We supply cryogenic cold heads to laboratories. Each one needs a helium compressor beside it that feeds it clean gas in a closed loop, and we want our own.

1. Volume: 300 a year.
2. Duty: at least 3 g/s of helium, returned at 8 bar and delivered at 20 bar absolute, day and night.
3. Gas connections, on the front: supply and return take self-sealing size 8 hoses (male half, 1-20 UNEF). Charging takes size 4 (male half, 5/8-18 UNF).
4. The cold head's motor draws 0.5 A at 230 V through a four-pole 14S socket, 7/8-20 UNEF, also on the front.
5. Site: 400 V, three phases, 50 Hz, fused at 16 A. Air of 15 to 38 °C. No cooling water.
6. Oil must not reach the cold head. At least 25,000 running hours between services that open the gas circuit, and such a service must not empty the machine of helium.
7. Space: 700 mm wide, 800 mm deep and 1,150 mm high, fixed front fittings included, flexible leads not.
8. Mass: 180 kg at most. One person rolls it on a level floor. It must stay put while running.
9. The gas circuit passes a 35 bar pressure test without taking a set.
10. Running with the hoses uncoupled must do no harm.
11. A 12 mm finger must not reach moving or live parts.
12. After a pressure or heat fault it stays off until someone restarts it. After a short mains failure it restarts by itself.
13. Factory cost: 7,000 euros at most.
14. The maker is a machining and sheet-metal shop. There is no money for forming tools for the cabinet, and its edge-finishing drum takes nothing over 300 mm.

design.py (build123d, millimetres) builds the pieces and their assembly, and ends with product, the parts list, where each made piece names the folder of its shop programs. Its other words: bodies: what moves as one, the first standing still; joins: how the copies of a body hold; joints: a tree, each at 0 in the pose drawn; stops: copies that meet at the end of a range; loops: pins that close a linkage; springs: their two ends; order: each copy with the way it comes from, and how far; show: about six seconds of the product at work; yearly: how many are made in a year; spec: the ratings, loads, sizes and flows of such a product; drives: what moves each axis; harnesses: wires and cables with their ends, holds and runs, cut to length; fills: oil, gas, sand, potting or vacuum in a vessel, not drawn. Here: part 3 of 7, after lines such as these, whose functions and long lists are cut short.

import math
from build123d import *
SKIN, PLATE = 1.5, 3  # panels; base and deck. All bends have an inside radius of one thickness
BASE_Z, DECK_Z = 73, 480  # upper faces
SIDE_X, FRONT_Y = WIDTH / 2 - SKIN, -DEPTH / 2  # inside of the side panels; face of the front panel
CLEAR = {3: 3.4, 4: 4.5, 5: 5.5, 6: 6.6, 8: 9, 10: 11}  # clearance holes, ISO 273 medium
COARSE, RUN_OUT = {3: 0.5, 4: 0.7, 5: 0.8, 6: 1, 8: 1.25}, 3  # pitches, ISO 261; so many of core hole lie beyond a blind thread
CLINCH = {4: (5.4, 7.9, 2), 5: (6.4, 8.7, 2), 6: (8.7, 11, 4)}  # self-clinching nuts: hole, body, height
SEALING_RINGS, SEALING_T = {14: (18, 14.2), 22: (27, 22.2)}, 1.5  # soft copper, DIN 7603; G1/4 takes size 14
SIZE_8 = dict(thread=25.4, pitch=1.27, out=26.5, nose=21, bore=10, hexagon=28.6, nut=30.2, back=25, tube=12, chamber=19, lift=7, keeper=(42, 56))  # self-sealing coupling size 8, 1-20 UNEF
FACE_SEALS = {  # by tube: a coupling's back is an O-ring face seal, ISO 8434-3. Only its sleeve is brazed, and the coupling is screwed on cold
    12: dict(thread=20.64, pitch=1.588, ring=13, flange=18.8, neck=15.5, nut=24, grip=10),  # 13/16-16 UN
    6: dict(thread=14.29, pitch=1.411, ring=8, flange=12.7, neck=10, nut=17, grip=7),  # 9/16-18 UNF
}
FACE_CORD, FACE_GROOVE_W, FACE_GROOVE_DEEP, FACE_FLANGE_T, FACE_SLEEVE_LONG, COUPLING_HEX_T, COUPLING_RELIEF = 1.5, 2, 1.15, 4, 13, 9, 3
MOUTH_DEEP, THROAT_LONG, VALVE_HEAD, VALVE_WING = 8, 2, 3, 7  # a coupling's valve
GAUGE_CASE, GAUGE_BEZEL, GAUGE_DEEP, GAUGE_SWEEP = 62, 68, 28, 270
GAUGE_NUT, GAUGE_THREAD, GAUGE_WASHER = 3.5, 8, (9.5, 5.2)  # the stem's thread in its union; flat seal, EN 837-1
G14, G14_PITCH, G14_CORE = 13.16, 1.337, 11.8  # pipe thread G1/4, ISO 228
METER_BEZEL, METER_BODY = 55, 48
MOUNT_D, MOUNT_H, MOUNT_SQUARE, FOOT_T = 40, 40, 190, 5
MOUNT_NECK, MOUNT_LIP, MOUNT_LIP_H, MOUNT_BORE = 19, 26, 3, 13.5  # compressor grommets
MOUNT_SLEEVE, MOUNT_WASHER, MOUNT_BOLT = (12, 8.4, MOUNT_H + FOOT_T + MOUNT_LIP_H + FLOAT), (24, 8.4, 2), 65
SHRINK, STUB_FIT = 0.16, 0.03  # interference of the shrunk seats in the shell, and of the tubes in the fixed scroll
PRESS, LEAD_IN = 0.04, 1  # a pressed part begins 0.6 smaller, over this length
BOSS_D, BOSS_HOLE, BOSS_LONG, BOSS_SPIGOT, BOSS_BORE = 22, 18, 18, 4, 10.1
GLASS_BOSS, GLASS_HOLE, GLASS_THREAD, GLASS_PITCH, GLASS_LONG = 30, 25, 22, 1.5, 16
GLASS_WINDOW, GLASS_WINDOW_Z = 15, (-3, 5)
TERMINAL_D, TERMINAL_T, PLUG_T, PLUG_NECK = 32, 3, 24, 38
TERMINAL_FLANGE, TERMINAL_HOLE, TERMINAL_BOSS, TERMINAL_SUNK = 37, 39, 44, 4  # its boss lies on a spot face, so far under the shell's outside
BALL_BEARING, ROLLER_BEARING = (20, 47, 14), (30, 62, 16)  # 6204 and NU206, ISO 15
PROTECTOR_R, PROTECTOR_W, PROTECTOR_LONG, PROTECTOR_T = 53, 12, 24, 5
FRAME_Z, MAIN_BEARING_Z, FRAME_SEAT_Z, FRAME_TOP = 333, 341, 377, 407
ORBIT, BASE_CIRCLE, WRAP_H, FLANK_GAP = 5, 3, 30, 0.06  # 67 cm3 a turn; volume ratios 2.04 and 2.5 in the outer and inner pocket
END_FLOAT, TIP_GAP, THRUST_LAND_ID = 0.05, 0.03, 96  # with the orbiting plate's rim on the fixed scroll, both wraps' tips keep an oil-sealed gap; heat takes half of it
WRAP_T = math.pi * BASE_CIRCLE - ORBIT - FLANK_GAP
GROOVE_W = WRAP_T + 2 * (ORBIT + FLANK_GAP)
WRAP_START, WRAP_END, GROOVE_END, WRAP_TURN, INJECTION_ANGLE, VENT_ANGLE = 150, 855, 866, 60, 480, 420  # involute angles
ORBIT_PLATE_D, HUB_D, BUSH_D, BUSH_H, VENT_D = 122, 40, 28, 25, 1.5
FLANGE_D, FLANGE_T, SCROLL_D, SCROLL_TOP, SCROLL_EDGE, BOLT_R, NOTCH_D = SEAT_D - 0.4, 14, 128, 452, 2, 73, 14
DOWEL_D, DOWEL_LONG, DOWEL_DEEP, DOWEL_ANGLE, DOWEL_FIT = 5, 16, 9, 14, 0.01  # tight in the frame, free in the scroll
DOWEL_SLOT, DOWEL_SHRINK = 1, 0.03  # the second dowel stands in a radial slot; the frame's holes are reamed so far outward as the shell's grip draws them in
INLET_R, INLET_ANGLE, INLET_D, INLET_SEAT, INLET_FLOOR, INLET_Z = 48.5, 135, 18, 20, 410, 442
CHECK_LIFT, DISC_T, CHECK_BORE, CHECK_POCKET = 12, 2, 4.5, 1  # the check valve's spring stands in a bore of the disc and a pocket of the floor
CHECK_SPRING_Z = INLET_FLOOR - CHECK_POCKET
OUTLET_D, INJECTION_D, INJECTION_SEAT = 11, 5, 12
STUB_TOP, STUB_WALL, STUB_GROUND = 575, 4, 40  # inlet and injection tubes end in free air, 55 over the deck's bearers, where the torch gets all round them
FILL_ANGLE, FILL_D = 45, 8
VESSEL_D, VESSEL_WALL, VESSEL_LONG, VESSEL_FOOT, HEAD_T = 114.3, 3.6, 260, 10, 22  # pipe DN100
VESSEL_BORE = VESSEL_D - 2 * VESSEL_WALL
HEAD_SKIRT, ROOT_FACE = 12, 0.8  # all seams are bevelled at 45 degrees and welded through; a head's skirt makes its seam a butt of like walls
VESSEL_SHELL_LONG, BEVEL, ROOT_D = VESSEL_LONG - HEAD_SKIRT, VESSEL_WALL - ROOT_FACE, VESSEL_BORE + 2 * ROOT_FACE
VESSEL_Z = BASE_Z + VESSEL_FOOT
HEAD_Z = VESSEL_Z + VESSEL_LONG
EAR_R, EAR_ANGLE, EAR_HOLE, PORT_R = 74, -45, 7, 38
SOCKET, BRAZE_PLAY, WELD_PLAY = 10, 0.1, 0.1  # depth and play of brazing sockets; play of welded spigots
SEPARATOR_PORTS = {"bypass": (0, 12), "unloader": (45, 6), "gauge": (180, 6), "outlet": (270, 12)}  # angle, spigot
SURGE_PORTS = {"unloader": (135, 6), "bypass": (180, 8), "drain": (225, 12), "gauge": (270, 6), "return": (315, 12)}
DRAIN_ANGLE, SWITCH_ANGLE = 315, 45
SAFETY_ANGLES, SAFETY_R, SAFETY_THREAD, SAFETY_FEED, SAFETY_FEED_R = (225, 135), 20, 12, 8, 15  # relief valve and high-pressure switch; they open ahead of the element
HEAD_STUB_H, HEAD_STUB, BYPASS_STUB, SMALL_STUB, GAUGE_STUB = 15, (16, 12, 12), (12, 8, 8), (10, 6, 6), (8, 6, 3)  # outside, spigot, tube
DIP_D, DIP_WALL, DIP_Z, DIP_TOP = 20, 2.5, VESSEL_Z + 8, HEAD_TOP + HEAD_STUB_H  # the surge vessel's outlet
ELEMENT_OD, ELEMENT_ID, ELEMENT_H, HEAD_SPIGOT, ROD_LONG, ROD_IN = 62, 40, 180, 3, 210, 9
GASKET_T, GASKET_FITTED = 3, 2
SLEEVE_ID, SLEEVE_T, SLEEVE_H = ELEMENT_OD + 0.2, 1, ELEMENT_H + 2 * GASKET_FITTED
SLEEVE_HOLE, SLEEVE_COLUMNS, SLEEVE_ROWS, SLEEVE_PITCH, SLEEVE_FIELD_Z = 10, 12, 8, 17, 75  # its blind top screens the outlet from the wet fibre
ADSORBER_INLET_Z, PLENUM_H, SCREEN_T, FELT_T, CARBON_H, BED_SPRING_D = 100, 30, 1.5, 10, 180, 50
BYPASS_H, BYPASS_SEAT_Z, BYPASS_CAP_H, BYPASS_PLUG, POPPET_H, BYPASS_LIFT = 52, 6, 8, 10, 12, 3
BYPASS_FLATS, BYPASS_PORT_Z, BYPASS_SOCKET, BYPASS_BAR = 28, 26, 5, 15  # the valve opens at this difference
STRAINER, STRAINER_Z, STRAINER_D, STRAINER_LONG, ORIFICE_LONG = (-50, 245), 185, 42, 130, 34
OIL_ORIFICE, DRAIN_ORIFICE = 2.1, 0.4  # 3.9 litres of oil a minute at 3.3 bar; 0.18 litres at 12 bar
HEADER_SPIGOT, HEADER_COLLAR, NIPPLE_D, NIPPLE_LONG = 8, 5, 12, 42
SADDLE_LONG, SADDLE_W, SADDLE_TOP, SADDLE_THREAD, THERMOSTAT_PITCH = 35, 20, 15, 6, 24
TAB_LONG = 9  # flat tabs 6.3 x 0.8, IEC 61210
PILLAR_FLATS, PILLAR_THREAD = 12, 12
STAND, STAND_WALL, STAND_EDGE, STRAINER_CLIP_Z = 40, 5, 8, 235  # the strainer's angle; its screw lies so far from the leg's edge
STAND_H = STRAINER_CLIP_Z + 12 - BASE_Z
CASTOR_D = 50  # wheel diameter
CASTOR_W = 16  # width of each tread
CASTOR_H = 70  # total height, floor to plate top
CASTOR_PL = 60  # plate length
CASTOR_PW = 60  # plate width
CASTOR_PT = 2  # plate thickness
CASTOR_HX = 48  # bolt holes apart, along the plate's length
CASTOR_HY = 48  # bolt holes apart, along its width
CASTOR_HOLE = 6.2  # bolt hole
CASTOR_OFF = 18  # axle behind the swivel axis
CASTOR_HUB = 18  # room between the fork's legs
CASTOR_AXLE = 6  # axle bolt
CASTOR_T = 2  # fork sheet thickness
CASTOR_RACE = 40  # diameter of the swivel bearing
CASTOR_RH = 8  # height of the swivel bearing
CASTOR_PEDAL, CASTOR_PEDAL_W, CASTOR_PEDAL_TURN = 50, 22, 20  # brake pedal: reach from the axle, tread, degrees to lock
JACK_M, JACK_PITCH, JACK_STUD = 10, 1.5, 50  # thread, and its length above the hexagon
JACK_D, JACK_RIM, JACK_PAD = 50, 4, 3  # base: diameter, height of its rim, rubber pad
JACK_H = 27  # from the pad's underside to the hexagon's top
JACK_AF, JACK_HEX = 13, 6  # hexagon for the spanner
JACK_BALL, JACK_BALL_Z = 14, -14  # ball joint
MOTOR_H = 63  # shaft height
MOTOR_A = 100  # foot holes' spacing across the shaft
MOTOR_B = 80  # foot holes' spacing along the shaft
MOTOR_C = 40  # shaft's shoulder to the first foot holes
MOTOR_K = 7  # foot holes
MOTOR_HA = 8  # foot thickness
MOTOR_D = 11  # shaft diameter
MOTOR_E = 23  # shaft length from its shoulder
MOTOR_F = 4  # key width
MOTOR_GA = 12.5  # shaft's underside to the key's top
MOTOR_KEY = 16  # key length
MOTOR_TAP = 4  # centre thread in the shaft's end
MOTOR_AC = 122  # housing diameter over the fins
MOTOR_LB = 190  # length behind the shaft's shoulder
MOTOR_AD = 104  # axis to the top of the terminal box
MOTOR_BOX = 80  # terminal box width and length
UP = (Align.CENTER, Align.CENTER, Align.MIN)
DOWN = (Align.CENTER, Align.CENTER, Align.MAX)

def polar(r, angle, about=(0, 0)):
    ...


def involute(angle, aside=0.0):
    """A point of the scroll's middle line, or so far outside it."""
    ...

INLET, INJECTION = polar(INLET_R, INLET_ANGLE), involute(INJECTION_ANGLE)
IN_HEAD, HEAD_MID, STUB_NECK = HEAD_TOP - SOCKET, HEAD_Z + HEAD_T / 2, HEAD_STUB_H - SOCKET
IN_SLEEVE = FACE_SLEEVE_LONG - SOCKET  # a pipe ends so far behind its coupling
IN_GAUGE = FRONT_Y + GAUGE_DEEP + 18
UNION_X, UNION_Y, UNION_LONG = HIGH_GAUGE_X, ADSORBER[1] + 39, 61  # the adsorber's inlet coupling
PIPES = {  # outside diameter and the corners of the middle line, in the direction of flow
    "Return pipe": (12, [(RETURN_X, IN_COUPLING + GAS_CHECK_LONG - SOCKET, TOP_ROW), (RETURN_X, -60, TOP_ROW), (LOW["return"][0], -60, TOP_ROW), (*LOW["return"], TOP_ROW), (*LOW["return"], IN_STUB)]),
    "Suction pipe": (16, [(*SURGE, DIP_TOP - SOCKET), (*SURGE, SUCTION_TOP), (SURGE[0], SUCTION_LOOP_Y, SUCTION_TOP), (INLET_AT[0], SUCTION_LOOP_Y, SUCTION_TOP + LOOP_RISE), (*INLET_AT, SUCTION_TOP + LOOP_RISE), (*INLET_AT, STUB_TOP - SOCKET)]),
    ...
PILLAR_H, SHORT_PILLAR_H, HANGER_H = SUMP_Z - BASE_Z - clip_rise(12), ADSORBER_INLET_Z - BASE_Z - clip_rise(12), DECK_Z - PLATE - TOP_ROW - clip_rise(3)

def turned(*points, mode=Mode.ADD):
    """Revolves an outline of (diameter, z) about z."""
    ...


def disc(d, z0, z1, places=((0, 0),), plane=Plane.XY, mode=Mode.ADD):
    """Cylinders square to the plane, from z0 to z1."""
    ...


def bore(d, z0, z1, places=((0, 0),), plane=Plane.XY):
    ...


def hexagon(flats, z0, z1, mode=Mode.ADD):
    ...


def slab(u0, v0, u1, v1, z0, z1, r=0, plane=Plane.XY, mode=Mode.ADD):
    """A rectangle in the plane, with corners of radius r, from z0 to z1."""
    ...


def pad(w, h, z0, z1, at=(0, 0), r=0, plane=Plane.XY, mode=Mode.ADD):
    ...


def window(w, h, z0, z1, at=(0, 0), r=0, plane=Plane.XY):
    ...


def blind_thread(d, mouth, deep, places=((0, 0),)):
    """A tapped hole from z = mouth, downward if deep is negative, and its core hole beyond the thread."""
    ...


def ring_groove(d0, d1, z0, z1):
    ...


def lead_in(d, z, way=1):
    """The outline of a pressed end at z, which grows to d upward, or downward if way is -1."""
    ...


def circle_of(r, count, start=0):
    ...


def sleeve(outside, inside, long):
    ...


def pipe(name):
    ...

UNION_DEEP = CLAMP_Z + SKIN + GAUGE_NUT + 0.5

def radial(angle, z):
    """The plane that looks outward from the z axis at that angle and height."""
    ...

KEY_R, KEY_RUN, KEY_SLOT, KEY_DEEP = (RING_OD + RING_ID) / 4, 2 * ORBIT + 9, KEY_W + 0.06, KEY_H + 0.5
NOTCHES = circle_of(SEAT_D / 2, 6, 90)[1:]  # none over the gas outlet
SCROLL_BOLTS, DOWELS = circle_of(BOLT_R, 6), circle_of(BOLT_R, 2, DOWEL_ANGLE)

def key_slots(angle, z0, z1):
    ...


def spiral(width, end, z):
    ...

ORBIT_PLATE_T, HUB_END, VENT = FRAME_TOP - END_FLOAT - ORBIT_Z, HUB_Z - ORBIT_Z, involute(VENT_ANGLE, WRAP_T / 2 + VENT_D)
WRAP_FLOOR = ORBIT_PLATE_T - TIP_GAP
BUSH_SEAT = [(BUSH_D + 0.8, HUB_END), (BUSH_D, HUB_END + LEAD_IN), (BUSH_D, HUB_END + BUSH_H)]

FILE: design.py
def make_orbiting_scroll():
    with BuildPart() as scroll:
        Cylinder(ORBIT_PLATE_D / 2, ORBIT_PLATE_T, align=UP)
        Cylinder(HUB_D / 2, -HUB_END, align=DOWN)
        bore(THRUST_LAND_ID, WRAP_FLOOR, ORBIT_PLATE_T)
        extrude(spiral(WRAP_T, WRAP_END, WRAP_FLOOR), amount=WRAP_H, dir=(0, 0, 1))
        turned((0, HUB_END), *BUSH_SEAT, (0, HUB_END + BUSH_H), mode=Mode.SUBTRACT)
        key_slots(90, 0, KEY_DEEP)
        bore(VENT_D, 0, ORBIT_PLATE_T, [VENT])  # a shut pocket holds the back room at 13 bar, which keeps the scrolls together
    return scroll.part


def make_fixed_scroll():
    high = SCROLL_TOP - FRAME_TOP
    with BuildPart() as scroll:
        Cylinder(FLANGE_D / 2, FLANGE_T, align=UP)
        Cylinder(SCROLL_D / 2, high, align=UP)
        chamfer(scroll.edges().group_by(Axis.Z)[-1], SCROLL_EDGE)
        extrude(spiral(GROOVE_W, GROOVE_END, 0), amount=WRAP_H, dir=(0, 0, 1), mode=Mode.SUBTRACT)
        bore(OUTLET_D, WRAP_H, high, [involute(WRAP_START)])
        bore(INLET_D, INLET_FLOOR - FRAME_TOP, high, [INLET])
        bore(CHECK_BORE, CHECK_SPRING_Z - FRAME_TOP, high, [INLET])
        bore(INLET_SEAT, INLET_Z - FRAME_TOP, high, [INLET])
        bore(INJECTION_D, WRAP_H, high, [INJECTION])
        bore(INJECTION_SEAT, INLET_Z - FRAME_TOP, high, [INJECTION])
        bore(NOTCH_D, 0, FLANGE_T, NOTCHES)
        bore(CLEAR[6], 0, FLANGE_T, SCROLL_BOLTS)
        bore(DOWEL_D - 0.2, 0, FLANGE_T, DOWELS)
        bore(DOWEL_D + DOWEL_FIT, 0, FLANGE_T, DOWELS[:1])
        with BuildSketch(), Locations(DOWELS[1]):
            SlotCenterToCenter(DOWEL_SLOT, DOWEL_D + 2 * DOWEL_FIT, rotation=DOWEL_ANGLE)
        extrude(amount=DOWEL_DEEP, mode=Mode.SUBTRACT)
    return scroll.part


STUB_LONG, INLET_STUB, INJECTION_STUB = STUB_TOP - INLET_Z, (22, INLET_SEAT, 16), (14, INJECTION_SEAT, 8)  # outside, seat, pipe


def stub(outside, seat, tube):
    """Pressed into the fixed scroll through the cap, and brazed to the cap."""
    inside = outside - 2 * STUB_WALL
    with BuildPart() as part:
        turned((inside, 0), *lead_in(seat + STUB_FIT, 0), (seat + STUB_FIT, STUB_GROUND), (outside, STUB_GROUND), (outside, STUB_LONG), (inside, STUB_LONG))
        bore(tube + BRAZE_PLAY, STUB_LONG - SOCKET, STUB_LONG)
    return part.part


def make_inlet_tube():
    return stub(*INLET_STUB)


def make_injection_tube():
    return stub(*INJECTION_STUB)


CHECK_SPRING = dict(wire=0.25, outer=4, active_coils=44, free_length=38, fitted_length=INLET_Z - DISC_T - CHECK_SPRING_Z)  # 0.12 N shut, 0.32 N open; the flow presses with 0.7 N
DISC_D, DISC_GUIDE, DISC_STEM, DISC_H, DISC_EDGE = INLET_D - 0.15, 15, 8, INLET_Z - INLET_FLOOR - CHECK_LIFT, 0.5
DISC_OUTLINE = [(DISC_STEM, -DISC_GUIDE), (DISC_D - 2 * DISC_EDGE, -DISC_GUIDE), (DISC_D, DISC_EDGE - DISC_GUIDE), (DISC_D, -DISC_EDGE), (DISC_D - 2 * DISC_EDGE, 0)]


def coil_spring(wire, outer, fitted_length, **_):
    return sleeve(outer, outer - 2 * wire, fitted_length)


def make_check_disc():
    """Its long rim slides in the inlet bore; while the capsule runs, the flow holds its stem on the floor."""
    with BuildPart() as valve:
        turned((0, -DISC_H), (DISC_STEM, -DISC_H), *DISC_OUTLINE, (0, 0))
        bore(CHECK_BORE, -DISC_H, -DISC_T)
    return valve.part


def make_check_spring():
    return coil_spring(**CHECK_SPRING)


# ======================================================================== Vessels, valves and pipes
def make_vessel_foot():
    with BuildPart() as foot:
        with BuildSketch():
            Circle(VESSEL_D / 2 + 6)
            SlotCenterToCenter(2 * EAR_R, 28, rotation=EAR_ANGLE)
            with PolarLocations(EAR_R, 2, EAR_ANGLE):
                Circle(EAR_HOLE / 2, mode=Mode.SUBTRACT)
        extrude(amount=VESSEL_FOOT)
    return foot.part


def make_vessel_shell():
    end = [(VESSEL_BORE, 0), (ROOT_D, 0), (VESSEL_D, BEVEL)]
    with BuildPart() as shell:
        turned(*end, *[(d, VESSEL_SHELL_LONG - z) for d, z in reversed(end)])
    return shell.part


def make_adsorber_shell():
    with BuildPart() as shell:
        add(make_vessel_shell())
        bore(BOSS_HOLE, 0, VESSEL_D, plane=radial(90, ADSORBER_INLET_Z - VESSEL_Z))
    return shell.part


HEAD_REGISTER, HEAD_EDGE, ELEMENT_REGISTER, ROD_DEEP = VESSEL_BORE - 0.5, 2, ELEMENT_ID - 0.2, ROD_IN + 2
ELEMENT_SEAT, SPRING_SEAT = SLEEVE_ID + 2 * SLEEVE_T + 0.5, BED_SPRING_D + 0.5
HEAD_BORE, HEAD_FILLET, HEAD_LIP_Z = 104, 4, -HEAD_SKIRT - 3
HEAD_SEAM = [(HEAD_REGISTER, -HEAD_SKIRT), (ROOT_D, -HEAD_SKIRT), (VESSEL_D, BEVEL - HEAD_SKIRT)]
SEPARATOR_INLET, CHARGE_INLET = (90, 12, 12, 10), (270, 6, 30, 5)  # angle, tube, and the radius and size of the way down
SAFETY_PORTS, SAFETY_FEEDS = ([polar(r, angle) for angle in SAFETY_ANGLES] for r in (SAFETY_R, SAFETY_FEED_R))
SAFETY_FLOOR, SAFETY_FEED_TOP = HEAD_T - SAFETY_THREAD - 4, HEAD_T - SAFETY_THREAD - 2


def port_bore(tube):
    return max(tube - 2, 2.5)


def vessel_head(ports):
    """A flat head with a socket over each port. The skirt's lip centres it in the shell and backs the weld's root."""
    outline = [(0, -HEAD_SPIGOT), (HEAD_BORE, -HEAD_SPIGOT), (HEAD_BORE, HEAD_LIP_Z), (HEAD_REGISTER, HEAD_LIP_Z), *HEAD_SEAM,
               (VESSEL_D, HEAD_T - HEAD_EDGE), (VESSEL_D - 2 * HEAD_EDGE, HEAD_T), (0, HEAD_T)]
    with BuildSketch(Plane.XZ) as section:
        Polygon(*[(d / 2, z) for d, z in outline], align=None)
        fillet(section.vertices().sort_by_distance((HEAD_BORE / 2, -HEAD_SPIGOT))[0], HEAD_FILLET)
    revolve(section.sketch, Axis.Z)
    for place, tube in ports:
        bore(tube + BRAZE_PLAY, HEAD_T - SOCKET, HEAD_T, [place])
        bore(port_bore(tube), -HEAD_SPIGOT, HEAD_T, [place])


def drilled_socket(plane, tube, floor, deep):
    """A brazing socket along the plane's z, with the drill's point under its floor."""
    socket = (tube + BRAZE_PLAY) / 2
    with Locations(plane.offset(floor)):
        Cylinder(socket, deep, align=UP, mode=Mode.SUBTRACT)
        Cone(0, socket, 0.6 * socket, align=DOWN, mode=Mode.SUBTRACT)


def side_port(angle, tube, reach, down):
    drilled_socket(radial(angle, HEAD_T / 2), tube, VESSEL_D / 2 - SOCKET, SOCKET)
    bore(down - 1, reach, VESSEL_D, plane=radial(angle, HEAD_T / 2))
    bore(down, -HEAD_SPIGOT, (HEAD_T + down) / 2, [polar(reach, angle)])


def make_separator_head():
    """Gas comes in from the rear and goes down into the element."""
    with BuildPart() as head:
        vessel_head([(polar(PORT_R, angle), tube) for angle, tube in SEPARATOR_PORTS.values()])
        bore(ELEMENT_SEAT, -HEAD_SPIGOT, 0)
        side_port(*SEPARATOR_INLET)
        blind_thread(6, 0, ROD_DEEP)  # for the tie rod
        bore(6 + BRAZE_PLAY, -HEAD_SPIGOT, HEAD_T, [polar(PORT_R, DRAIN_ANGLE)])
        bore(G14, HEAD_T - SAFETY_THREAD, HEAD_T, SAFETY_PORTS)
        bore(G14_CORE, SAFETY_FLOOR, HEAD_T, SAFETY_PORTS)
        bore(SAFETY_FEED, 0, SAFETY_FEED_TOP, SAFETY_FEEDS)
        with Locations(*[(*place, SAFETY_FEED_TOP) for place in SAFETY_FEEDS]):  # the drill's points
            Cone(SAFETY_FEED / 2, 0, 0.3 * SAFETY_FEED, align=UP, mode=Mode.SUBTRACT)
    return head.part


def head_stub(outside, spigot, tube):
    """Welded into the bare head, so that a pipe is brazed on later while head, paint and element stay cool. It is masked, and painted after the leak test."""
    with BuildPart() as part:
        Cylinder(outside / 2, HEAD_STUB_H, align=UP)
        Cylinder(spigot / 2, BOSS_SPIGOT, align=DOWN)
        Hole(port_bore(tube) / 2)
        bore(tube + BRAZE_PLAY, STUB_NECK, HEAD_STUB_H)
    return part.part


def make_head_stub():
    return head_stub(*HEAD_STUB)


def make_bypass_stub():
    return head_stub(*BYPASS_STUB)


def make_small_stub():
    return head_stub(*SMALL_STUB)


def make_gauge_stub():
    return head_stub(*GAUGE_STUB)


DIP_LONG, DIP_SOCKET = DIP_TOP - DIP_Z, PIPES["Suction pipe"][0] + BRAZE_PLAY


def make_dip_tube():
    """Welded into the bare head, it reaches the floor and carries drained oil on."""
    with BuildPart() as tube:
        Cylinder(DIP_D / 2, DIP_LONG, align=UP)
        Hole(DIP_D / 2 - DIP_WALL)
        bore(DIP_SOCKET, DIP_LONG - SOCKET, DIP_LONG)
    return tube.part


def make_surge_head():
    with BuildPart() as head:
        vessel_head([(polar(PORT_R, angle), tube) for angle, tube in SURGE_PORTS.values()])
        side_port(*CHARGE_INLET)
        bore(DIP_D + WELD_PLAY, -HEAD_SPIGOT, HEAD_T)
        bore(G14, -HEAD_SPIGOT, HEAD_T, [polar(PORT_R, SWITCH_ANGLE)])
    return head.part


def make_adsorber_head():
    with BuildPart() as head:
        vessel_head([((0, 0), 12)])
        bore(SPRING_SEAT, -HEAD_SPIGOT, 0)
    return head.part


def make_coalescing_filter():
    return sleeve(ELEMENT_OD, ELEMENT_ID, ELEMENT_H)


def make_element_gasket():
    return sleeve(ELEMENT_OD, ELEMENT_ID, GASKET_T)


SLEEVE_OD, ELEMENT_CAP_T = SLEEVE_ID + 2 * SLEEVE_T, 4


def make_element_sleeve():
    """Backs the fibre against the outward flow, and ends the gaskets' squeeze. Its seam lies between two columns, toward +y."""
    with BuildPart() as cage:
        add(sleeve(SLEEVE_OD, SLEEVE_ID, SLEEVE_H))
        with BuildSketch(*[radial((k + 0.5) * 360 / SLEEVE_COLUMNS, SLEEVE_FIELD_Z).offset(ELEMENT_ID / 2) for k in range(SLEEVE_COLUMNS)]):
            with GridLocations(0, SLEEVE_PITCH, 1, SLEEVE_ROWS):
                Circle(SLEEVE_HOLE / 2)
        extrude(amount=SLEEVE_OD / 2, mode=Mode.SUBTRACT)
    return cage.part


def make_element_cap():
    with BuildPart() as end:
        Cylinder(SLEEVE_OD / 2, ELEMENT_CAP_T, align=DOWN)
        Cylinder(ELEMENT_REGISTER / 2, ELEMENT_CAP_T, align=UP)
        Hole(CLEAR[6] / 2)
    return end.part


def make_tie_rod():
    with BuildPart() as rod:
        Cylinder(6 / 2, ROD_LONG, align=DOWN)
    return rod.part


BED_SPACER_D, BED_SPACER_WALL, BED_SPACER_HOLE = 50, 2, 10


def make_bed_spacer():
    with BuildPart() as spacer:
        Cylinder(BED_SPACER_D / 2, PLENUM_H, align=UP)
        Hole(BED_SPACER_D / 2 - BED_SPACER_WALL)
        for angle in (45, 135):  # gas reaches the middle of the bed too
            bore(BED_SPACER_HOLE, -BED_SPACER_D, BED_SPACER_D, plane=radial(angle, PLENUM_H / 2))
    return spacer.part


def make_bed_screen():
    with BuildPart() as screen:
        Cylinder(VESSEL_BORE / 2 - 0.3, SCREEN_T, align=UP)
        bore(6, 0, SCREEN_T, [(0, 0)] + circle_of(14, 8) + circle_of(33, 20) + circle_of(45, 28))
    return screen.part


def make_felt_filter():
    return sleeve(VESSEL_BORE + 0.2, 0, FELT_T)  # cut oversize, so that no dust passes its rim


def make_carbon_filter_bed():
    """Loose granules, drawn as the room that they fill"""
    return sleeve(VESSEL_BORE - 0.1, 0, CARBON_H)


BED_Z = VESSEL_Z + PLENUM_H + SCREEN_T + FELT_T
BED_TOP = BED_Z + CARBON_H + FELT_T + SCREEN_T
BED_SPRING = dict(wire=3.5, outer=BED_SPRING_D, active_coils=3, free_length=50, fitted_length=HEAD_Z - BED_TOP)  # keeps the granules packed


def make_bed_spring():
    return coil_spring(**BED_SPRING)


BYPASS_SPIGOT, BYPASS_BORE, BYPASS_GUIDE, BYPASS_THREAD, BYPASS_PITCH = 12, 6, 14, 16, 1.5
BYPASS_TAPPED = BYPASS_H - BYPASS_PLUG - 2
BYPASS_CORE = BYPASS_TAPPED - RUN_OUT * BYPASS_PITCH
O_RING_CORD, O_RING_FITTED = 2, 1.5  # O-ring 16 x 2, ISO 3601
O_RING_SEAT = BYPASS_THREAD + 2 * O_RING_CORD


def angle_body(tube):
    """Brazed in empty, and filled through its screw cap; the side socket looks toward +y."""
    with BuildPart() as body:
        hexagon(BYPASS_FLATS, 0, BYPASS_H)
        Cylinder(BYPASS_SPIGOT / 2, SOCKET, align=DOWN)
        Hole(BYPASS_BORE / 2)
        for d, floor in ((BYPASS_GUIDE, BYPASS_SEAT_Z), (BYPASS_THREAD - BYPASS_PITCH, BYPASS_CORE), (BYPASS_THREAD, BYPASS_TAPPED)):  # M16 x 1.5
            bore(d, floor, BYPASS_H)
        bore(O_RING_SEAT, BYPASS_H - O_RING_FITTED, BYPASS_H)
        drilled_socket(radial(90, BYPASS_PORT_Z), tube, BYPASS_FLATS / 2 - BYPASS_SOCKET, BYPASS_SOCKET)
        bore(port_bore(tube), 0, BYPASS_FLATS, plane=radial(90, BYPASS_PORT_Z))
    return body.part


def make_bypass_body():
    return angle_body(PIPES["Bypass pipe"][0])


POPPET_FLATS, POPPET_FACE, POPPET_STEM, POPPET_END = 12, 2, 7, BYPASS_H - BYPASS_PLUG - BYPASS_SEAT_Z - BYPASS_LIFT
TIP_CONE, TIP_SHANK, TIP_END, TIP_SEAT = [(4, -1), (9, 1.5), (9, POPPET_FACE)], 5, 8, 9.5


def make_bypass_poppet():
    """Gas passes along the flats; the stem ends the lift against the cap."""
    with BuildPart() as poppet:
        hexagon(POPPET_FLATS, POPPET_FACE, POPPET_H)
        disc(POPPET_STEM, POPPET_H, POPPET_END)
        bore(TIP_SHANK - 0.2, POPPET_FACE, TIP_SEAT + LEAD_IN / 2)
        bore(TIP_SHANK, POPPET_FACE, TIP_SEAT)
    return poppet.part

def make_bypass_tip():
    """The soft cone meets the seat's edge at z = 0."""
    with BuildPart() as tip:
        turned((0, TIP_CONE[0][1]), *TIP_CONE, (TIP_SHANK + PRESS, POPPET_FACE), *reversed(lead_in(TIP_SHANK + PRESS, TIP_END, -1)), (0, TIP_END))
    return tip.part


BYPASS_SPRING = dict(wire=1.2, outer=10, active_coils=7, free_length=34, fitted_length=BYPASS_H - BYPASS_PLUG - BYPASS_SEAT_Z - POPPET_H)  # 42 N on the seat


def make_bypass_spring():
    return coil_spring(**BYPASS_SPRING)


BYPASS_CAP_FLATS = 25
RELIEF_D, RELIEF_W = 13.7, 2.5  # thread undercut, DIN 76
PLUG_START = [(BYPASS_THREAD - 2, -BYPASS_PLUG), (BYPASS_THREAD, 1 - BYPASS_PLUG)]


def make_bypass_cap():
    with BuildPart() as end:
        hexagon(BYPASS_CAP_FLATS, 0, BYPASS_CAP_H)
        turned((0, -BYPASS_PLUG), *PLUG_START, (BYPASS_THREAD, 0), (0, 0))  # M16 x 1.5
        ring_groove(RELIEF_D, BYPASS_THREAD, -RELIEF_W, 0)
    return end.part


FITTING_D, ORIFICE_BORE, ORIFICE_LAND = 12, 6, 4


def make_oil_orifice():
    with BuildPart() as orifice:
        Cylinder(FITTING_D / 2, ORIFICE_LONG, align=UP)
        Hole(OIL_ORIFICE / 2)
        bore(ORIFICE_BORE, 0, ORIFICE_LONG - SOCKET - ORIFICE_LAND)
        bore(8 + BRAZE_PLAY, ORIFICE_LONG - SOCKET, ORIFICE_LONG)
    return orifice.part


DRAIN_FILTER, JET_D, JET_RING, JET_NOSE, JET_SPIGOT, JET_BORE, JET_LAND = (10, 6, 30), BYPASS_GUIDE - 0.2, 8, 1.2, 4, 2, 2
JET_Z = BYPASS_SEAT_Z + O_RING_FITTED
JET_SHOULDER = BYPASS_H - BYPASS_PLUG - DRAIN_FILTER[2] - JET_Z
JET_TOP = JET_SHOULDER + JET_SPIGOT
JET_OUTLINE = [*lead_in(DRAIN_FILTER[1] + PRESS, JET_TOP, -1), (DRAIN_FILTER[1] + PRESS, JET_SHOULDER), (JET_D, JET_SHOULDER)]


def make_drain_body():
    return angle_body(PIPES["Drain pipe"][0])


def make_drain_orifice():
    """Jet and filter tube lift out as one; the cap shuts the tube's top and presses the jet on its O-ring."""
    with BuildPart() as jet:
        turned((0, JET_TOP), *JET_OUTLINE, (JET_D, 0), (JET_RING, 0), (JET_RING, -JET_NOSE), (0, -JET_NOSE))
        Hole(DRAIN_ORIFICE / 2)
        bore(JET_BORE, -JET_NOSE, JET_TOP - JET_LAND)
    return jet.part


def make_drain_filter():
    return sleeve(*DRAIN_FILTER)


def make_thermostat_saddle():
    """Soldered on a pipe that runs along x."""
    with BuildPart() as saddle:
        Box(SADDLE_LONG, SADDLE_W, SADDLE_TOP, align=UP)
        bore(12 + BRAZE_PLAY, -SADDLE_LONG, SADDLE_LONG, plane=Plane.YZ)
        blind_thread(3, SADDLE_TOP, -SADDLE_THREAD, circle_of(THERMOSTAT_PITCH / 2, 2))
    return saddle.part


def tapped_pillar(high):
    with BuildPart() as pillar:
        hexagon(PILLAR_FLATS, 0, high)
        blind_thread(5, 0, PILLAR_THREAD)
        blind_thread(5, high, -PILLAR_THREAD)
    return pillar.part


def make_clip_pillar():
    return tapped_pillar(PILLAR_H)


def make_gauge_line_hanger():
    return tapped_pillar(HANGER_H)


def make_short_pillar():
    with BuildPart() as pillar:
        hexagon(PILLAR_FLATS, 0, SHORT_PILLAR_H)
        Hole(5 / 2)  # M5
    return pillar.part


STAND_SCREW = (STAND_EDGE - STAND, STRAINER_CLIP_Z - BASE_Z)


def make_strainer_stand():
    """The origin is the foot of the outer corner; the clip lies on x = 0."""
    with BuildPart() as stand:
        with BuildSketch():
            Polygon((0, 0), (0, -STAND), (STAND_WALL, -STAND), (STAND_WALL, -STAND_WALL), (STAND, -STAND_WALL), (STAND, 0), align=None)
        extrude(amount=STAND_H)
        bore(5, 0, STAND_WALL, [STAND_SCREW], Plane.YZ)  # M5
    return stand.part


def make_return_pipe():
    return pipe("Return pipe")


def make_suction_pipe():
    return pipe("Suction pipe")


def make_hot_gas_pipe():
    return pipe("Hot gas pipe")


def make_cool_gas_pipe():
    return pipe("Cool gas pipe")


def make_transfer_pipe():
    return pipe("Transfer pipe")


def make_adsorber_inlet_pipe():
    return pipe("Adsorber inlet pipe")


def make_supply_pipe():
    return pipe("Supply pipe")


def make_hot_oil_pipe():
    return pipe("Hot oil pipe")


def make_cool_oil_pipe():
    return pipe("Cool oil pipe")


def make_injection_pipe():
    return pipe("Injection pipe")


def make_bypass_pipe():
    return pipe("Bypass pipe")


def make_drain_pipe():
    return pipe("Drain pipe")


def make_valve_elbow():
    return pipe("Valve elbow")


def make_charge_pipe():
    return pipe("Charge pipe")


def make_high_gauge_line():
    return pipe("High gauge line")


def make_low_gauge_line():
    return pipe("Low gauge line")


def make_oil_fill_pipe():
    return pipe("Oil fill pipe")


def make_sump_tube():
    """Draws the cooler's oil from well under the level, but above the shaft's pickup."""
    return pipe("Sump tube")


# ======================================================================== Bought parts
def make_castor_plate():
    with BuildPart() as plate:
        with Locations((0, 0, -CASTOR_PT / 2)):
            Box(CASTOR_PL, CASTOR_PW, CASTOR_PT)
        fillet(plate.edges().filter_by(Axis.Z), 2.5 * CASTOR_PT)
        with GridLocations(CASTOR_HX, CASTOR_HY, 2, 2):
            Hole(CASTOR_HOLE / 2)
        with Locations((0, 0, -CASTOR_PT)):  # upper ball race
            Cone(0.36 * CASTOR_RACE, 0.46 * CASTOR_RACE, 0.45 * CASTOR_RH, rotation=(180, 0, 0), align=(Align.CENTER, Align.CENTER, Align.MIN))
        floor = CASTOR_PT + CASTOR_RH + CASTOR_T
        Cylinder(CASTOR_AXLE / 2 + 1, floor + 0.2, align=DOWN)  # king pin, riveted under the fork
        with Locations((0, 0, -floor - 0.2)):
            Cone(0.8 * CASTOR_AXLE + 1, 0.6 * CASTOR_AXLE, 0.3 * CASTOR_AXLE, rotation=(180, 0, 0), align=(Align.CENTER, Align.CENTER, Align.MIN))
        Cylinder(0.8 * CASTOR_AXLE, CASTOR_PT, mode=Mode.SUBTRACT)  # the pin's head lies sunk in the plate
    return plate.part


def make_castor_fork():
    top, axle = -CASTOR_PT - CASTOR_RH, CASTOR_D / 2 - CASTOR_H
    with BuildPart() as fork:
        with BuildSketch(Plane.YZ):  # bent sheet: a crown and two legs
            with Locations((0, top - CASTOR_H)):
                RectangleRounded(CASTOR_HUB + 2 * CASTOR_T, 2 * CASTOR_H, 2.5 * CASTOR_T)
                RectangleRounded(CASTOR_HUB, 2 * CASTOR_H - 2 * CASTOR_T, 1.5 * CASTOR_T, mode=Mode.SUBTRACT)
        extrude(amount=2 * CASTOR_D, both=True)
        with BuildSketch(Plane.XZ):  # outline from the side
            with Locations((-CASTOR_OFF, axle)):
                Circle(1.3 * CASTOR_AXLE)
            with Locations((0, top - CASTOR_RH / 2)):
                Rectangle(CASTOR_RACE, CASTOR_RH)
            make_hull()
        extrude(amount=CASTOR_D, both=True, mode=Mode.INTERSECT)
        with Locations((0, 0, top)):  # lower ball race
            Cone(CASTOR_RACE / 2, 0.46 * CASTOR_RACE, 0.5 * CASTOR_RH, align=(Align.CENTER, Align.CENTER, Align.MIN))
        with Locations((0, 0, top)):
            Cylinder(CASTOR_AXLE / 2 + 1.1, 3 * CASTOR_RH, mode=Mode.SUBTRACT)
        bore(CASTOR_AXLE + 0.2, -CASTOR_HUB, CASTOR_HUB, [(-CASTOR_OFF, axle)], Plane.XZ)
    return fork.part


def make_castor_wheel():
    """Both wheels and their axle are drawn as one"""
    centre, inner = [(-CASTOR_OFF, CASTOR_D / 2 - CASTOR_H)], CASTOR_HUB / 2 + CASTOR_T + 0.5
    outer = inner + CASTOR_W
    with BuildPart() as wheels:
        for side in (-1, 1):
            disc(CASTOR_D, side * inner, side * outer, centre, Plane.XZ)
        fillet(wheels.edges().filter_by(GeomType.CIRCLE), 0.16 * CASTOR_W)
        for side in (-1, 1):
            bore(0.7 * CASTOR_D, side * (outer - 3), side * outer, centre, Plane.XZ)  # the web lies in from the tread
            disc(2 * CASTOR_AXLE, side * (inner - 0.3), side * outer, centre, Plane.XZ)
        disc(CASTOR_AXLE, -inner, inner, centre, Plane.XZ)
    return wheels.part


def make_castor_pedal():
    """Trodden down, its cam clamps the wheels; it swings clear under the skirt. The cam is left out"""
    x, z = -CASTOR_OFF, CASTOR_D / 2 - CASTOR_H
    half, tip = CASTOR_HUB / 2 - 0.2, x - CASTOR_PEDAL
    with BuildPart() as pedal:
        disc(2 * CASTOR_AXLE + 2, -half, half, [(x, z)], Plane.XZ)
        slab(tip + CASTOR_PEDAL_W / 2, -half, x, half, z + 3, z + 6)
        pad(CASTOR_PEDAL_W, CASTOR_PEDAL_W, z + 3, z + 6, (tip + CASTOR_PEDAL_W / 2, 0), 5)
        slab(tip + CASTOR_PEDAL_W, CASTOR_T - half, x - CASTOR_AXLE - 2, half - CASTOR_T, z + 3, z + 6, CASTOR_T, mode=Mode.SUBTRACT)  # open between its cheeks
        bore(CASTOR_AXLE + 0.2, -half, half, [(x, z)], Plane.XZ)
    return pedal.part


def make_levelling_stud():
    with BuildPart() as stud:
        Cylinder(JACK_M / 2, JACK_STUD, align=UP)
        chamfer(stud.edges().sort_by(Axis.Z)[-1], 0.6 * JACK_PITCH)
        hexagon(JACK_AF, -JACK_HEX, 0)
        disc(8, JACK_BALL_Z, -JACK_HEX)
        with Locations((0, 0, JACK_BALL_Z)):
            Sphere(JACK_BALL / 2)
    return stud.part


def make_levelling_base():
    """Its socket closes over the ball and holds it."""
    sole, top = JACK_PAD - JACK_H, JACK_BALL_Z + JACK_BALL / 4
    with BuildPart() as base:
        turned((0, sole), (JACK_D, sole), (JACK_D, sole + JACK_RIM), (24, top - 3), (20, top), (0, top))
        disc(JACK_D - 2, -JACK_H, sole)  # rubber pad
        with Locations((0, 0, JACK_BALL_Z)):
            Sphere(JACK_BALL / 2 + 0.1, mode=Mode.SUBTRACT)
    return base.part


def motor_helper(part):
    return part.moved(Plane(origin=(0, 0, MOTOR_H), x_dir=(0, 1, 0), z_dir=(1, 0, 0)).location)  # drawn upright, then laid on its feet


def make_motor_housing():
    front, back = -0.14 * MOTOR_AC, -MOTOR_LB + 0.4 * MOTOR_AC  # the finned part
    with BuildPart() as housing:
        with Locations((0, 0, front)):
            Cylinder(MOTOR_AC * 0.44, front - back, align=(Align.CENTER, Align.CENTER, Align.MAX))
            Cylinder(MOTOR_AC * 0.48, MOTOR_AC * 0.12, align=(Align.CENTER, Align.CENTER, Align.MAX))  # front shield
            Cylinder(MOTOR_AC * 0.46, MOTOR_AC * 0.09, align=(Align.CENTER, Align.CENTER, Align.MIN))
            Cylinder(MOTOR_AC * 0.2, -front - 1, align=(Align.CENTER, Align.CENTER, Align.MIN))  # bearing seat
        long = MOTOR_B + 3 * MOTOR_K
        with Locations((0, -MOTOR_H, -MOTOR_C - MOTOR_B / 2)):
            with Locations((MOTOR_A / 2 + 1.4 * MOTOR_K, 0, 0)):
                Box(MOTOR_A / 2 + 1.4 * MOTOR_K - 0.26 * MOTOR_AC, MOTOR_HA, long, align=(Align.MAX, Align.MIN, Align.CENTER))  # feet
            with Locations((-MOTOR_A / 2 - 1.4 * MOTOR_K, 0, 0)):
                Box(MOTOR_A / 2 + 1.4 * MOTOR_K - 0.26 * MOTOR_AC, MOTOR_HA, long, align=(Align.MIN, Align.MIN, Align.CENTER))
            with Locations((0.3 * MOTOR_AC, 0, 0), (-0.3 * MOTOR_AC, 0, 0)):
                Box(0.08 * MOTOR_AC, MOTOR_H - 0.25 * MOTOR_AC, long, align=(Align.CENTER, Align.MIN, Align.CENTER))
        with Locations(*[Location((x, -MOTOR_H, z), (90, 0, 0)) for x in (-MOTOR_A / 2, MOTOR_A / 2) for z in (-MOTOR_C, -MOTOR_C - MOTOR_B)]):
            Cylinder(MOTOR_K / 2, 3 * MOTOR_HA, mode=Mode.SUBTRACT)
        with Locations((0, MOTOR_AD - 1, front - MOTOR_BOX * 0.62)):
            Box(MOTOR_BOX, MOTOR_AD - MOTOR_AC * 0.4, MOTOR_BOX, align=(Align.CENTER, Align.MAX, Align.CENTER))  # terminal box
        with Locations((0, MOTOR_AD - 4, front - MOTOR_BOX * 0.62)):
            Box(MOTOR_BOX + 4, 8, MOTOR_BOX + 4)  # its lid
            with GridLocations(MOTOR_BOX - 10, 0.1, 2, 1):
                with Locations((0, 4, MOTOR_BOX / 2 - 5), (0, 4, 5 - MOTOR_BOX / 2)):
                    Box(6, 2, 6, mode=Mode.SUBTRACT)  # screws, sunk
        with Locations(Location((MOTOR_BOX / 2, (MOTOR_AD + MOTOR_AC / 2) / 2 - 4, front - MOTOR_BOX * 0.62), (0, 90, 0))):
            Cylinder(MOTOR_AD * 0.08, 6)  # cable entry, plugged
        Cylinder(MOTOR_D / 2 + 0.1, 3 * MOTOR_LB, mode=Mode.SUBTRACT)
        with Locations((0, 0, (front + back) / 2)):
            Cylinder(0.22 * MOTOR_AC + 0.5, (front - back) / 2 + 6, mode=Mode.SUBTRACT)  # the rotor's room
        with BuildSketch(Plane.XY.offset(front)):
            with PolarLocations(MOTOR_AC * 0.45, 36):
                Rectangle(MOTOR_AC * 0.1, MOTOR_AC * 0.018)
        extrude(amount=back - front)  # cooling fins
    return motor_helper(housing.part)


def make_motor_cowl():
    with BuildPart() as cowl:
        with Locations((0, 0, -MOTOR_LB)):
            Cylinder(MOTOR_AC / 2, MOTOR_AC * 0.4, align=(Align.CENTER, Align.CENTER, Align.MIN))
        fillet(cowl.edges().group_by(Axis.Z)[0], MOTOR_AC * 0.05)
        with Locations((0, 0, 3 - MOTOR_LB)):
            Cylinder(MOTOR_AC * 0.47, MOTOR_AC, align=(Align.CENTER, Align.CENTER, Align.MIN), mode=Mode.SUBTRACT)
        with BuildSketch(Plane.XY.offset(-MOTOR_LB)):
            for k in (0.36, 0.3, 0.24, 0.18, 0.12):
                Circle(MOTOR_AC * (k + 0.018))
                Circle(MOTOR_AC * (k - 0.018), mode=Mode.SUBTRACT)
            with PolarLocations(0, 3):
                Rectangle(MOTOR_AC, MOTOR_AC * 0.04, mode=Mode.SUBTRACT)  # spokes
        extrude(amount=4, mode=Mode.SUBTRACT)  # air grille
    return motor_helper(cowl.part)


def make_motor_shaft():
    with BuildPart() as shaft:
        with Locations((0, 0, MOTOR_E)):
            Cylinder(MOTOR_D / 2, MOTOR_E + MOTOR_LB - 0.1 * MOTOR_AC, align=(Align.CENTER, Align.CENTER, Align.MAX))
        chamfer(shaft.edges().group_by(Axis.Z)[-1], MOTOR_D * 0.05)
        with Locations((0, MOTOR_GA - MOTOR_D / 2, MOTOR_E / 2)):
            Box(MOTOR_F, MOTOR_D / 2, MOTOR_KEY, align=(Align.CENTER, Align.MAX, Align.CENTER))  # key
        with Locations((0, 0, MOTOR_E)):
            Cylinder(MOTOR_TAP / 2, 4 * MOTOR_TAP, mode=Mode.SUBTRACT)
        with Locations((0, 0, 0.13 * MOTOR_AC - MOTOR_LB / 2)):
            Cylinder(0.22 * MOTOR_AC, MOTOR_LB / 2 - 0.27 * MOTOR_AC)  # rotor
        with Locations((0, 0, -MOTOR_LB + 0.2 * MOTOR_AC)):
            Cylinder(MOTOR_AC * 0.1, MOTOR_AC * 0.16)  # fan
            with PolarLocations(MOTOR_AC * 0.22, 7):
                Box(MOTOR_AC * 0.28, 3, MOTOR_AC * 0.16)
    return motor_helper(shaft.part)


def shank(d, long):
    turned((0, 0), (d, 0), (d, 0.12 * d - long), (0.76 * d, -long), (0, -long))


def button_screw(d, long):  # ISO 7380
    high = 0.55 * d
    with BuildPart() as screw:
        with BuildSketch(Plane.XZ):
            with BuildLine():
                Polyline((0.38 * d, high), (0, high), (0, 0), (0.95 * d, 0), (0.95 * d, 0.08 * d))
                RadiusArc((0.95 * d, 0.08 * d), (0.38 * d, high), -d)
            make_face()
        revolve()
        shank(d, long)
        hexagon(0.6 * d, 0.25 * d, high, Mode.SUBTRACT)
    return screw.part


def cap_screw(long):  # ISO 4762 M6
    with BuildPart() as screw:
        turned((0, 0), (10, 0), (10, 5.5), (9, 6), (0, 6))
        shank(6, long)
        hexagon(5, 2.7, 6, Mode.SUBTRACT)
    return screw.part


def make_mount_bolt():  # ISO 4017 M8
    with BuildPart() as bolt:
        hexagon(13, 0, 5.3)
        shank(8, MOUNT_BOLT)
    return bolt.part


def nut(d, flats, high):
    with BuildPart() as part:
        hexagon(flats, 0, high)
        turned((d, 0), (flats, 0), (1.2 * flats, 0.12 * high), (1.2 * flats, 0.88 * high), (flats, high), (d, high), mode=Mode.INTERSECT)
    return part.part


def lock_nut(d, flats, thread_high, high):  # ISO 7040
    with BuildPart() as part:
        add(nut(d, flats, thread_high))
        turned((d, thread_high), (0.94 * flats, thread_high), (0.94 * flats, high - 0.07 * flats), (0.8 * flats, high), (d, high))
    return part.part


def o_ring(inside, cord=O_RING_CORD):
    with BuildPart() as ring:
        Torus((inside + cord) / 2, cord / 2)
    return ring.part


def clinch_nut(d):
    hole, body, high = CLINCH[d]
    with BuildPart() as part:
        turned((d, -0.9), (hole, -0.9), (hole, 0), (body, 0), (body, high), (d, high))
    return part.part


def make_set_screw():  # ISO 4026 M5x10
    with BuildPart() as screw:
        shank(5, 10)
        hexagon(2.5, -3, 0, Mode.SUBTRACT)
    return screw.part


def make_rivet():
    grip = PLATE + SKIN
    with BuildPart() as rivet:
        turned((0, 3), (4, 2.6), (7.4, 1.4), (8.7, 0), (5, 0), (5, -grip), (8.7, -grip), (7.4, -grip - 1.4), (4, -grip - 2.6), (0, -grip - 3))
    return rivet.part


def make_rubber_mount():
    """A grommet whose lip is pulled through the capsule's foot."""
    lip = MOUNT_H + FOOT_T
    with BuildPart() as mount:
        turned((MOUNT_BORE, 0), (MOUNT_D, 0), (MOUNT_D, MOUNT_H), (MOUNT_NECK, MOUNT_H), (MOUNT_NECK, lip), (MOUNT_LIP, lip),
               (MOUNT_LIP - MOUNT_LIP_H, lip + MOUNT_LIP_H), (MOUNT_BORE, lip + MOUNT_LIP_H))
    return mount.part


def make_main_bearing_inner_ring():
    """The rollers, which the outer ring holds, are drawn on it"""
    inside, outside, wide = ROLLER_BEARING
    with BuildPart() as ring:
        Cylinder(19.5, wide, align=UP)
        disc(8, 3, wide - 3, circle_of((inside + outside) / 4, 14))
        Hole(inside / 2)
    return ring.part


TERMINAL_PINS, TERMINAL_PIN, TERMINAL_SEAL = circle_of(7.7, 3, 90), 3.2, 9


def make_capsule_terminal():
    with BuildPart() as terminal:
        cup, rim = TERMINAL_D - WELD_PLAY, -TERMINAL_SUNK - 2
        turned((0, 0), (cup - 3, 0), (cup - 3, rim), (TERMINAL_FLANGE, rim), (TERMINAL_FLANGE, -TERMINAL_SUNK), (cup, -TERMINAL_SUNK), (cup, TERMINAL_T), (0, TERMINAL_T))
        bore(TERMINAL_SEAL, 0, TERMINAL_T, TERMINAL_PINS)
    return terminal.part


def make_terminal_seal():
    with BuildPart() as seal:
        turned((TERMINAL_PIN, -5), (6, -5), (TERMINAL_SEAL, -1), (TERMINAL_SEAL, TERMINAL_T), (TERMINAL_PIN, TERMINAL_T))
    return seal.part


def make_terminal_pin():
    with BuildPart() as pin:
        disc(TERMINAL_PIN, -16, 14)
        chamfer(pin.edges().filter_by(GeomType.CIRCLE), 0.4)
    return pin.part


def make_capsule_plug():
    with BuildPart() as plug:
        Cylinder(21, PLUG_T, align=UP)
        fillet(plug.edges().group_by(Axis.Z)[-1], 4)
        disc(16, 0, PLUG_NECK, [(0, PLUG_T / 2)], Plane.XZ)
        bore(TERMINAL_PIN, 0, 12, TERMINAL_PINS)
    return plug.part


def make_winding_protector():
    with BuildPart() as protector:
        pad(PROTECTOR_W, PROTECTOR_LONG, 0, PROTECTOR_T, r=2)
    return protector.part


def make_sight_glass():
    with BuildPart() as glass:
        hexagon(27, 0, 8)
        disc(GLASS_THREAD, -10, 0)
        Hole(GLASS_WINDOW / 2)
    return glass.part


def make_sight_glass_window():
    with BuildPart() as pane:
        disc(GLASS_WINDOW, *GLASS_WINDOW_Z)
    return pane.part


def make_oil_fill_valve():
    with BuildPart() as valve:
        disc(FILL_D + 4, -SOCKET, 22)
        hexagon(14, 0, 6)
        hexagon(14, 10, 22)  # its cap
        bore(FILL_D + BRAZE_PLAY, -SOCKET, 0)
    return valve.part


def make_priming_valve():
    """The whole charge of oil is pumped in here under vacuum: it fills the cooler and its lines, and the rest runs on to the sump."""
    with BuildPart() as valve:
        disc(NIPPLE_D, -SOCKET, 42)
        hexagon(14, 20, 26)
        hexagon(14, 30, 42)  # its cap
        bore(port_bore(NIPPLE_D), -SOCKET, 20)
    return valve.part


def face_seal_end(tube, root, face):
    """A coupling's threaded back, from its hexagon to the grooved face."""
    seal, way = FACE_SEALS[tube], math.copysign(1, face - root)
    groove = seal["ring"] + 2 * FACE_CORD
    disc(tube + 6, root, face)
    disc(seal["thread"], root + way * COUPLING_RELIEF, face)
    ring_groove(groove - 2 * FACE_GROOVE_W, groove, face - way * FACE_GROOVE_DEEP, face)


def braze_sleeve(tube):
    """Its sealing face lies on z = 0."""
    with BuildPart() as part:
        disc(FACE_SEALS[tube]["flange"], 0, FACE_FLANGE_T)
        disc(FACE_SEALS[tube]["neck"], 0, FACE_SLEEVE_LONG)
        Hole(port_bore(tube) / 2)
        bore(tube + BRAZE_PLAY, IN_SLEEVE, FACE_SLEEVE_LONG)
    return part.part


def sleeve_nut(tube):
    """Its origin is that of its sleeve."""
    seal = FACE_SEALS[tube]
    with BuildPart() as part:
        hexagon(seal["nut"], -seal["grip"], 2 * FACE_FLANGE_T)
        Hole(seal["neck"] / 2 + 0.1)
        bore(seal["thread"], -seal["grip"], FACE_FLANGE_T)
    return part.part


def valve_seat(size):
    return size["out"] - MOUTH_DEEP - THROAT_LONG


def male_coupling(size):
    """The hexagon bears on the panel's back at z = 0."""
    thread_d, out, nose, back, tube = (size[key] for key in ("thread", "out", "nose", "back", "tube"))
    with BuildPart() as body:
        turned((0, 0), (thread_d, 0), (thread_d, out - 6), (nose, out - 5), (nose, out), (0, out))
        hexagon(size["hexagon"], -COUPLING_HEX_T, 0)
        face_seal_end(tube, -COUPLING_HEX_T, -back)
        Hole(size["bore"] / 2)
        bore(nose - 3, out - MOUTH_DEEP, out)
        bore(size["chamber"], valve_seat(size) - VALVE_HEAD - VALVE_WING - size["lift"], valve_seat(size))
    return body.part


def coupling_valve(size):
    """Holds the charge until a female half pushes it in; its spring and seal are left out"""
    seat = valve_seat(size)
    with BuildPart() as poppet:
        disc(size["bore"] + 2, seat - VALVE_HEAD, seat)
        disc(size["bore"] - 0.2, seat, seat + THROAT_LONG)
        with BuildSketch(Plane.XY.offset(seat - VALVE_HEAD)):  # guide wings
            with PolarLocations(0, 3):
                Rectangle(size["chamber"], 1.2, align=(Align.MIN, Align.CENTER))
            Circle(size["chamber"] / 2 - 0.05, mode=Mode.INTERSECT)
        extrude(amount=-VALVE_WING)
    return poppet.part


FEMALE_BACK = UNION_LONG - SIZE_8["back"] + COUPLING_HEX_T  # of its hexagon


def make_female_coupling():
    """Its origin is that of the male half, whose poppet the pin holds open."""
    with BuildPart() as body:
        hexagon(SIZE_8["nut"], 8, 32)
        disc(22, 32, 36)
        hexagon(25.4, FEMALE_BACK - COUPLING_HEX_T, FEMALE_BACK)
        face_seal_end(SIZE_8["tube"], FEMALE_BACK, UNION_LONG)
        Hole(SIZE_8["bore"] / 2)
        bore(SIZE_8["thread"], 8, SIZE_8["out"])
        bore(SIZE_8["nose"] - 3, SIZE_8["out"], 42)
        pad(SIZE_8["nose"], 2, 28, 32)
        disc(1.8, SIZE_8["out"] - MOUTH_DEEP - SIZE_8["lift"], 28)
    return body.part


def make_gauge_case():
    with BuildPart() as case:
        turned((3, -GAUGE_DEEP - 14), (G14, -GAUGE_DEEP - 14), (G14, -GAUGE_DEEP), (GAUGE_CASE, -GAUGE_DEEP), (GAUGE_CASE, 0), (GAUGE_BEZEL, 0), (GAUGE_BEZEL, 2), (GAUGE_BEZEL - 5, 5),
               (56, 5), (56, 4), (58, 4), (58, -4), (0, -4), (0, -GAUGE_DEEP), (3, -GAUGE_DEEP))
        bore(2.1, -10, 0)
    return case.part


def make_gauge_dial():
    with BuildPart() as dial:
        disc(58, -4, -3)
        Hole(1.5)
        with BuildSketch(Plane.XY.offset(-3)):
            for count, long in ((41, 3), (9, 6)):
                with PolarLocations(26 - long / 2, count, 90 - GAUGE_SWEEP / 2, GAUGE_SWEEP, endpoint=True):
                    Rectangle(long, 0.6)
        extrude(amount=-0.3, mode=Mode.SUBTRACT)
    return dial.part


def make_gauge_pointer():
    with BuildPart() as pointer:
        with BuildSketch(Plane.XY.offset(-1.5)):
            Polygon((-1.5, -8), (1.5, -8), (0.3, 23), (-0.3, 23), align=None)
            Circle(3)
        extrude(amount=0.6)
        disc(2, -10, -1)
    return pointer.part


def make_gauge_window():
    with BuildPart() as pane:
        disc(58, 2, 4)
    return pane.part


def make_gauge_union():
    floor = IN_GAUGE - FRONT_Y - UNION_DEEP
    with BuildPart() as union:
        hexagon(17, 0, floor)
        disc(7, floor, floor + 8)
        Hole(1)
        bore(G14, 0, GAUGE_THREAD + SEALING_T)
        bore(3 + BRAZE_PLAY, floor, floor + 8)
    return union.part


def tabs(pitch, z0, way=1, plane=Plane.XY):
    for x in (-pitch / 2, pitch / 2):
        pad(0.8, 6.3, z0, z0 + way * TAB_LONG, (x, 0), plane=plane)


METER_DEEP, BUTTON_DEEP, FUSE_DEEP, SOCKET_DEEP, SWITCH_HIGH, THERMOSTAT_HIGH, TAB_PITCH, FUSE_TABS = 36, 52, 42, 20, 44, 11, 12, 9


def make_hour_meter():
    with BuildPart() as meter:
        turned((0, -METER_DEEP), (METER_BODY, -METER_DEEP), (METER_BODY, 0), (METER_BEZEL, 0), (METER_BEZEL, 2), (METER_BEZEL - 4, 4), (METER_BEZEL - 9, 4), (METER_BEZEL - 10, 3), (0, 3))
        window(28, 7, 1.5, 3, (0, 2), 1)
        tabs(TAB_PITCH, -METER_DEEP, -1)
    return meter.part


BUTTON_TRAVEL = 4
